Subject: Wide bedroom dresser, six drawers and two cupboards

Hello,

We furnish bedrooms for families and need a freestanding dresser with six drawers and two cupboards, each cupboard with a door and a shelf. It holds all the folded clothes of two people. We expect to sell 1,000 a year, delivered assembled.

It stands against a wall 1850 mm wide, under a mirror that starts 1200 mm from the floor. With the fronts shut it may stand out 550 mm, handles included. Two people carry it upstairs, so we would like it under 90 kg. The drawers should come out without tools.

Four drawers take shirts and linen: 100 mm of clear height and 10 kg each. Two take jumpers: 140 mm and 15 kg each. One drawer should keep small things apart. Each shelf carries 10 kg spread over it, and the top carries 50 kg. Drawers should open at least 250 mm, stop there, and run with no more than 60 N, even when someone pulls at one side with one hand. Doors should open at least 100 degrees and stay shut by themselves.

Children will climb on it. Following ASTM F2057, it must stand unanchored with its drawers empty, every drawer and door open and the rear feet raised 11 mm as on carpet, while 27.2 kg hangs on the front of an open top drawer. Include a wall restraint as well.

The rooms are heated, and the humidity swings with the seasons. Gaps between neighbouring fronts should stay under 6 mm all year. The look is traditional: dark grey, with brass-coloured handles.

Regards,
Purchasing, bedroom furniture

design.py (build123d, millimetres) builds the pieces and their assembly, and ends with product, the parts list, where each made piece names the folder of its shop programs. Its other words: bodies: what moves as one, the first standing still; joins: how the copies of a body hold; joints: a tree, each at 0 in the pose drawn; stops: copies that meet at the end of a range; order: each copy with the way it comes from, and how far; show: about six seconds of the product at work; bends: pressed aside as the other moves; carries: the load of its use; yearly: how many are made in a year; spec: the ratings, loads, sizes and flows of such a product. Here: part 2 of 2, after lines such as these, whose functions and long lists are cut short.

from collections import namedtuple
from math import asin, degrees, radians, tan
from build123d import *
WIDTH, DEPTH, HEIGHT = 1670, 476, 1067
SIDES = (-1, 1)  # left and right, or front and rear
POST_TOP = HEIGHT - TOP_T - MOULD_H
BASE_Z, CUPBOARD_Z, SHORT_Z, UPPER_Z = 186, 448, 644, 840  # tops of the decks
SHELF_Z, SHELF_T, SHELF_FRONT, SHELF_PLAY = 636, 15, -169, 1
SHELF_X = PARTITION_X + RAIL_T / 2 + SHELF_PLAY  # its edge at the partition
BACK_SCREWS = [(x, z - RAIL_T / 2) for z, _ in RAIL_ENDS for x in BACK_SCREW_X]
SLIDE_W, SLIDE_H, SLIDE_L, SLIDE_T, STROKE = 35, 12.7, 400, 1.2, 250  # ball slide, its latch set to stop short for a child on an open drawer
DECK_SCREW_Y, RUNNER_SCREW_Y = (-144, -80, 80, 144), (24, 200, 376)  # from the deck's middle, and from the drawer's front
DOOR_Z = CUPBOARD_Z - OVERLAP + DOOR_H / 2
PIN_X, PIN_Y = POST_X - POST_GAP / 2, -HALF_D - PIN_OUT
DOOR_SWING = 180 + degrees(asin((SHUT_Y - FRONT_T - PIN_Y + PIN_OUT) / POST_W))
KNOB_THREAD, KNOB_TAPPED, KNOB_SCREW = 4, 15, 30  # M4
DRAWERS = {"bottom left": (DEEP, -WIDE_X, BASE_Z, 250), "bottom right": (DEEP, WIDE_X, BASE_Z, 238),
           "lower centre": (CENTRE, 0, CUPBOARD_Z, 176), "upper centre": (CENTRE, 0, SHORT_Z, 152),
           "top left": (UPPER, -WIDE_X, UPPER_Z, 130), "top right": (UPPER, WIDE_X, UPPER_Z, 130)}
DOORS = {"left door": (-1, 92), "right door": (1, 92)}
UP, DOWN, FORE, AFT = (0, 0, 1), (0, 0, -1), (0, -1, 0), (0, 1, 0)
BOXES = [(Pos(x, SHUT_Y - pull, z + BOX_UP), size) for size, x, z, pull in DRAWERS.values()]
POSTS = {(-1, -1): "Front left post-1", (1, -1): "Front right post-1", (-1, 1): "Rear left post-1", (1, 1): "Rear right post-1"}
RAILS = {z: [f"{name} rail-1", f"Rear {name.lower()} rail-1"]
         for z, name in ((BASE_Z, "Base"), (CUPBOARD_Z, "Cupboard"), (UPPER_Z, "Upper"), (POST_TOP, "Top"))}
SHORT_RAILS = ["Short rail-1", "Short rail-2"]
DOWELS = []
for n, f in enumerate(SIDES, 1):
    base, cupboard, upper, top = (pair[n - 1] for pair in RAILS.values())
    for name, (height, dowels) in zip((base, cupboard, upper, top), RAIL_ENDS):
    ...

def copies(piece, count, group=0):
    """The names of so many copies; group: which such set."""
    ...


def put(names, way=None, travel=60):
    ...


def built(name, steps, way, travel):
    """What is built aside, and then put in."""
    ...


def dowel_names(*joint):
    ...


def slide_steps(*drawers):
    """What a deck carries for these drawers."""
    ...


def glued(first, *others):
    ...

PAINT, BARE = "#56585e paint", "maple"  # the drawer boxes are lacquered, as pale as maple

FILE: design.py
# the drawers are solid wood with plywood bottoms, so that front, sides and back swell alike;
MADE = [("MDF", PAINT, "Top, Back"),
        ("maple", PAINT, "Front left post, Front right post, Rear left post, Rear right post, Hinge stile, Left knob stile, "
                         "Right knob stile, Door rail, Left bottom rail, Right bottom rail"),
        ("pine", PAINT, "Front moulding, Left moulding, Right moulding, Top cleat, Base rail, Cupboard rail, Upper rail, "
                        "Top rail, Rear base rail, Rear cupboard rail, Rear upper rail, Rear top rail, Short rail, Lower upright, "
                        "Upper upright, Partition stile, Deep front, Divided front, Centre front, Top front"),
        ("plywood", PAINT, "End panel, Partition, Base deck, Cupboard deck, Short deck, Upper deck, Shelf, Door panel"),
        ("pine", BARE, "Deep left side, Deep right side, Left side, Right side, Deep back, Divided back, Centre back, "
                       "Top back, Divider"),
        ("plywood", BARE, "Wide bottom, Centre bottom"), ("beech", "beech", "Runner")]
PIECES = {name: {"folder": name.lower().replace(" ", "_"), "material": material, "finish": finish}
          for material, finish, names in MADE for name in names.split(", ")}
HINGE = {"bought": "partial-wrap cabinet hinge 54, ball tips", "material": "steel", "finish": PAINT}
SLIDE = {"bought": "under-mount ball-bearing drawer slide 35 x 12.7 x 400, travel 250, 30 kg a pair lying flat, "
                   "with out-stop, hold-in detent and disconnect lever", "material": "steel", "finish": "zinc steel"}
PIECES |= {
    "Post leaf": HINGE, "Door leaf": HINGE, "Case member": SLIDE | {"grams": 200}, "Drawer member": SLIDE | {"grams": 150},
    "Knob": {"bought": "ringed cabinet knob 40, hollow die-cast zinc, brass plated, M4", "material": "zinc", "finish": "brass",
             "grams": 70, "threads": [{"male": False, "d": KNOB_THREAD, "pitch": 0.7, "from": [0, 0, 0], "to": [0, 0, KNOB_TAPPED]}]},
    "Shelf pin": {"bought": "shelf pin 5 x 16 with collar", "material": "steel", "finish": "zinc steel"},
    "Keeper": {"bought": "spring keeper of a roller catch", "material": "spring steel", "finish": PAINT, "flexible": True},
    "Catch": {"bought": "roller catch for cabinet doors", "material": "steel", "finish": PAINT},
    "Dowel": {"bought": "fluted beech dowel 8 x 30", "material": "beech", "finish": "beech"},
    "Glide": {"bought": "nylon floor glide 20", "material": "PA6", "finish": "grey plastic"},
    "Strap washer": {"bought": "ISO7089 M4"},
    "Wall strap": {"bought": "anti-tip strap 200, nylon, 400 N, packed with its wall screw", "material": "PA6", "finish": "black plastic"},
    "Top screw": {"bought": "WOOD 4x50"}, "Knob screw": {"bought": "ISO7045 M4x30"},
    "Back screw": {"bought": "WOOD 3.5x30"}, "Glide screw": {"bought": "WOOD 3.5x20"},
    **{f"{name} screw": {"bought": "TAPPING 3.5x25"} for name in ("Bottom", "Strap")},
    **{f"{name} screw": {"bought": "TAPPING 3.5x12"} for name in ("Deck", "Runner")},
    **{f"{name} screw": {"bought": "TAPPING 3.5x13", "finish": PAINT} for name in ("Post", "Door", "Keeper", "Catch")}}

ENDS, PARTITIONS, SHELVES = copies("End panel", 2), copies("Partition", 2), copies("Shelf", 2)
MOULDINGS = ["Front moulding-1", "Left moulding-1", "Right moulding-1", "Top cleat-1"]
bodies, joints, stops = {"case": ["Top-1"]}, [], []
joins = [join for n, (_, _, a, b) in enumerate(DOWELS, 1) for join in glued(f"Dowel-{n}", a, b)]
joins += glued("Top-1", *MOULDINGS) + glued("Short deck-1", *SHORT_RAILS, *PARTITIONS)
joins += glued("Front moulding-1", "Top rail-1") + glued("Top cleat-1", "Rear top rail-1")
joins += glued("Base deck-1", *RAILS[BASE_Z]) + glued("Cupboard deck-1", *RAILS[CUPBOARD_Z], *PARTITIONS)
joins += glued("Upper deck-1", *RAILS[UPPER_Z], *PARTITIONS)

# The inner frame is stacked up from the base to the top; then the ends close on its dowels, and the shelves are tilted in
middle = [put(SHORT_RAILS), put("Short deck-1", UP), *slide_steps(3)]
closing, shelving = [], []
for n, s in enumerate(SIDES):
    out = (s, 0, 0)
    pins = copies("Shelf pin", 4, n)
    joins += glued(ENDS[n], POSTS[s, -1], POSTS[s, 1]) + glued(PARTITIONS[n], *copies("Partition stile", 2, n))
    for wall, pair, way in ((PARTITIONS[n], pins[:2], s), (ENDS[n], pins[2:], -s)):
        joins += [join for pin in pair for join in ([pin, wall, "press"], [SHELVES[n], pin, "rests"])]
        shelving.append({"put": pair, "path": [[way * 60, 0, 0], [0, -DEPTH, 0]]})
    shelving.append(put(SHELVES[n], FORE, DEPTH) | {"turn": {"at": [s * SHELF_X, 0, SHELF_Z], "axis": [0, -s, 0], "angle": 27}})
    middle += [put(dowel_names("short", s), out), put(copies("Partition stile", 2, n), out), put(PARTITIONS[n], out)]
    closing += [put(dowel_names("post", s), out),
                *built(f"end {n + 1}", [put(ENDS[n]), put(POSTS[s, -1], FORE), put(POSTS[s, 1], AFT),
                                        put(copies("Glide", 2, n), DOWN), put(copies("Glide screw", 2, n), DOWN)], out, 80)]
order = [put(RAILS[BASE_Z]), put("Base deck-1", UP), *slide_steps(0, 1),
         put(dowel_names("on", BASE_Z), UP), put(copies("Lower upright", 2), UP), put(dowel_names("under", CUPBOARD_Z), UP),
         put(RAILS[CUPBOARD_Z], UP), put("Cupboard deck-1", UP), *slide_steps(2),
         put(copies("Keeper", 2), UP), put(copies("Keeper screw", 4), UP),
         put(dowel_names("on", CUPBOARD_Z), UP), *built("middle", middle, UP, 60), put(dowel_names("under", UPPER_Z), UP),
         put(RAILS[UPPER_Z], UP), put("Upper deck-1", UP), *slide_steps(4, 5),
         put(dowel_names("on", UPPER_Z), UP), put(copies("Upper upright", 2), UP), put(dowel_names("under", POST_TOP), UP),
         *built("top", [put("Top-1"), *[put(name, DOWN) for name in MOULDINGS], put(RAILS[POST_TOP], DOWN),
                        put(copies("Top screw", 8), DOWN)], UP, 60), *closing,
         put("Back-1", AFT), put(copies("Back screw", len(BACK_SCREWS)), AFT),
         put("Wall strap-1", AFT), put("Strap washer-1", AFT), put("Strap screw-1", AFT), *shelving]

for n, (name, (s, angle)) in enumerate(DOORS.items()):
    turn = Rot(0, 0, s * angle)
    inward, outward, across = (tuple((turn * Pos(*way)).position) for way in (AFT, FORE, (-s, 0, 0)))
    hinge_side, knob_side, panel = f"Hinge stile-{n + 1}", f"{('Left', 'Right')[n]} knob stile-1", f"Door panel-{n + 1}"
    rails = [f"Door rail-{n + 1}", f"{('Left', 'Right')[n]} bottom rail-1"]
    steps = [put(hinge_side), put(panel, across), *[put(r, across, 300) for r in rails], put(knob_side, across),
             put(f"Knob-{13 + n}", outward), put(f"Knob screw-{13 + n}", inward),
             put(f"Catch-{n + 1}", inward), put(copies("Catch screw", 2, n), inward)]
    bodies[name] = [c for step in steps for c in step["put"]] + copies("Door leaf", 2, n) + copies("Door screw", 4, n)
    joins += glued(hinge_side, *rails, panel) + glued(knob_side, *rails, panel)
    order += [put(copies("Post leaf", 2, n) + copies("Door leaf", 2, n), FORE),
              {"put": copies("Post screw", 4, n), "path": [[-s * 40, 0, 0], [0, -100, 0]]},
              *built(name, steps, across, 80), put(copies("Door screw", 4, n), inward, 30)]
    joints.append({"name": name, "type": "hinge", "on": "case", "moves": name, "at": [s * PIN_X, PIN_Y, DOOR_Z],
                   "axis": [0, 0, s], "range": [-angle, DOOR_SWING - angle], "holds_by": [f"Keeper-{n + 1}", f"Catch-{n + 1}"]})
    stops += [{"joint": name, "at": -angle, "between": [knob_side, "Cupboard rail-1"]},
              {"joint": name, "at": DOOR_SWING - angle, "between": [rails[0], POSTS[s, -1]]}]

# Each drawer's front, sides, back and bottom, and the rail under it
DRAWER_COPIES = [
    ("Deep front-1", "Deep left side-1", "Deep right side-1", "Deep back-1", "Wide bottom-1", "Base rail-1"),
    ("Deep front-2", "Deep left side-2", "Deep right side-2", "Deep back-2", "Wide bottom-2", "Base rail-1"),
    ("Divided front-1", "Left side-1", "Right side-1", "Divided back-1", "Centre bottom-1", "Cupboard rail-1"),
    ("Centre front-1", "Left side-2", "Right side-2", "Centre back-1", "Centre bottom-2", "Short rail-1"),
    ("Top front-1", "Left side-3", "Right side-3", "Top back-1", "Wide bottom-3", "Upper rail-1"),
    ("Top front-2", "Left side-4", "Right side-4", "Top back-2", "Wide bottom-4", "Upper rail-1")]

for n, (name, (*_, pull)) in enumerate(DRAWERS.items()):
    front, left_side, right_side, back, bottom, under = DRAWER_COPIES[n]
    dividers = ["Divider-1"] if name == "lower centre" else []
    runners = copies("Runner", 2, n)
    steps = [put(front), put([left_side, right_side], DOWN, 210), put(copies("Knob", 2, n), FORE), put(copies("Knob screw", 2, n), AFT),
             put(bottom, AFT, 420), *[put(d, AFT) for d in dividers], put(back, UP, 200), put(copies("Bottom screw", 2, n), DOWN),
             put(runners, DOWN), put(copies("Drawer member", 2, n), DOWN), put(copies("Runner screw", 2 * len(RUNNER_SCREW_Y), n), DOWN)]
    bodies[name] = [c for step in steps for c in step["put"]]
    joins += glued(front, left_side, right_side, *dividers) + glued(back, left_side, right_side, *dividers)
    joins += glued(bottom, front, left_side, right_side, back, *runners) + glued(left_side, runners[0]) + glued(right_side, runners[1])
    order += built(name, steps, FORE, 450)
    joints.append({"name": name, "type": "slide", "on": "case", "moves": name, "at": list(BOXES[n][0].position),
                   "axis": list(FORE), "range": [-pull, STROKE - pull]})
    stops += [{"joint": name, "at": -pull, "between": [front, under]},
              {"joint": name, "at": STROKE - pull, "between": [f"Drawer member-{2 * n + 1}", f"Case member-{2 * n + 1}"]}]

SHUT = {joint["name"]: joint["range"][0] for joint in joints}
product = {
    "name": "Door dresser with six drawers",
    "yearly": 1000,
    "pieces": PIECES, "bodies": bodies, "joins": joins, "joints": joints, "stops": stops, "order": order,
    "bends": [["Keeper-1", "Catch-1"], ["Keeper-2", "Catch-2"]],
    "show": [{"move": {name: SHUT[name] for name in DRAWERS}, "seconds": 1.5},
             {"move": {name: SHUT[name] for name in DOORS}, "seconds": 1.2},
             {"move": {"top left": STROKE + SHUT["top left"], "right door": 15}, "seconds": 1.5},
             {"move": dict.fromkeys(SHUT, 0), "seconds": 1.8}],
    "carries": [{"on": ["Top-1"], "newtons": 500}, *[{"on": [shelf], "newtons": 100} for shelf in SHELVES],
                *[{"on": [names[4]], "newtons": 150 if "Deep" in names[0] else 100} for names in DRAWER_COPIES]],
    "spec": {"size": [WIDTH, None, HEIGHT], "grams": 100000, "use": "indoor furniture",
             "work": [{"drive": name, "by": "hand", "out": name, "travel": STROKE} for name in DRAWERS]},
}
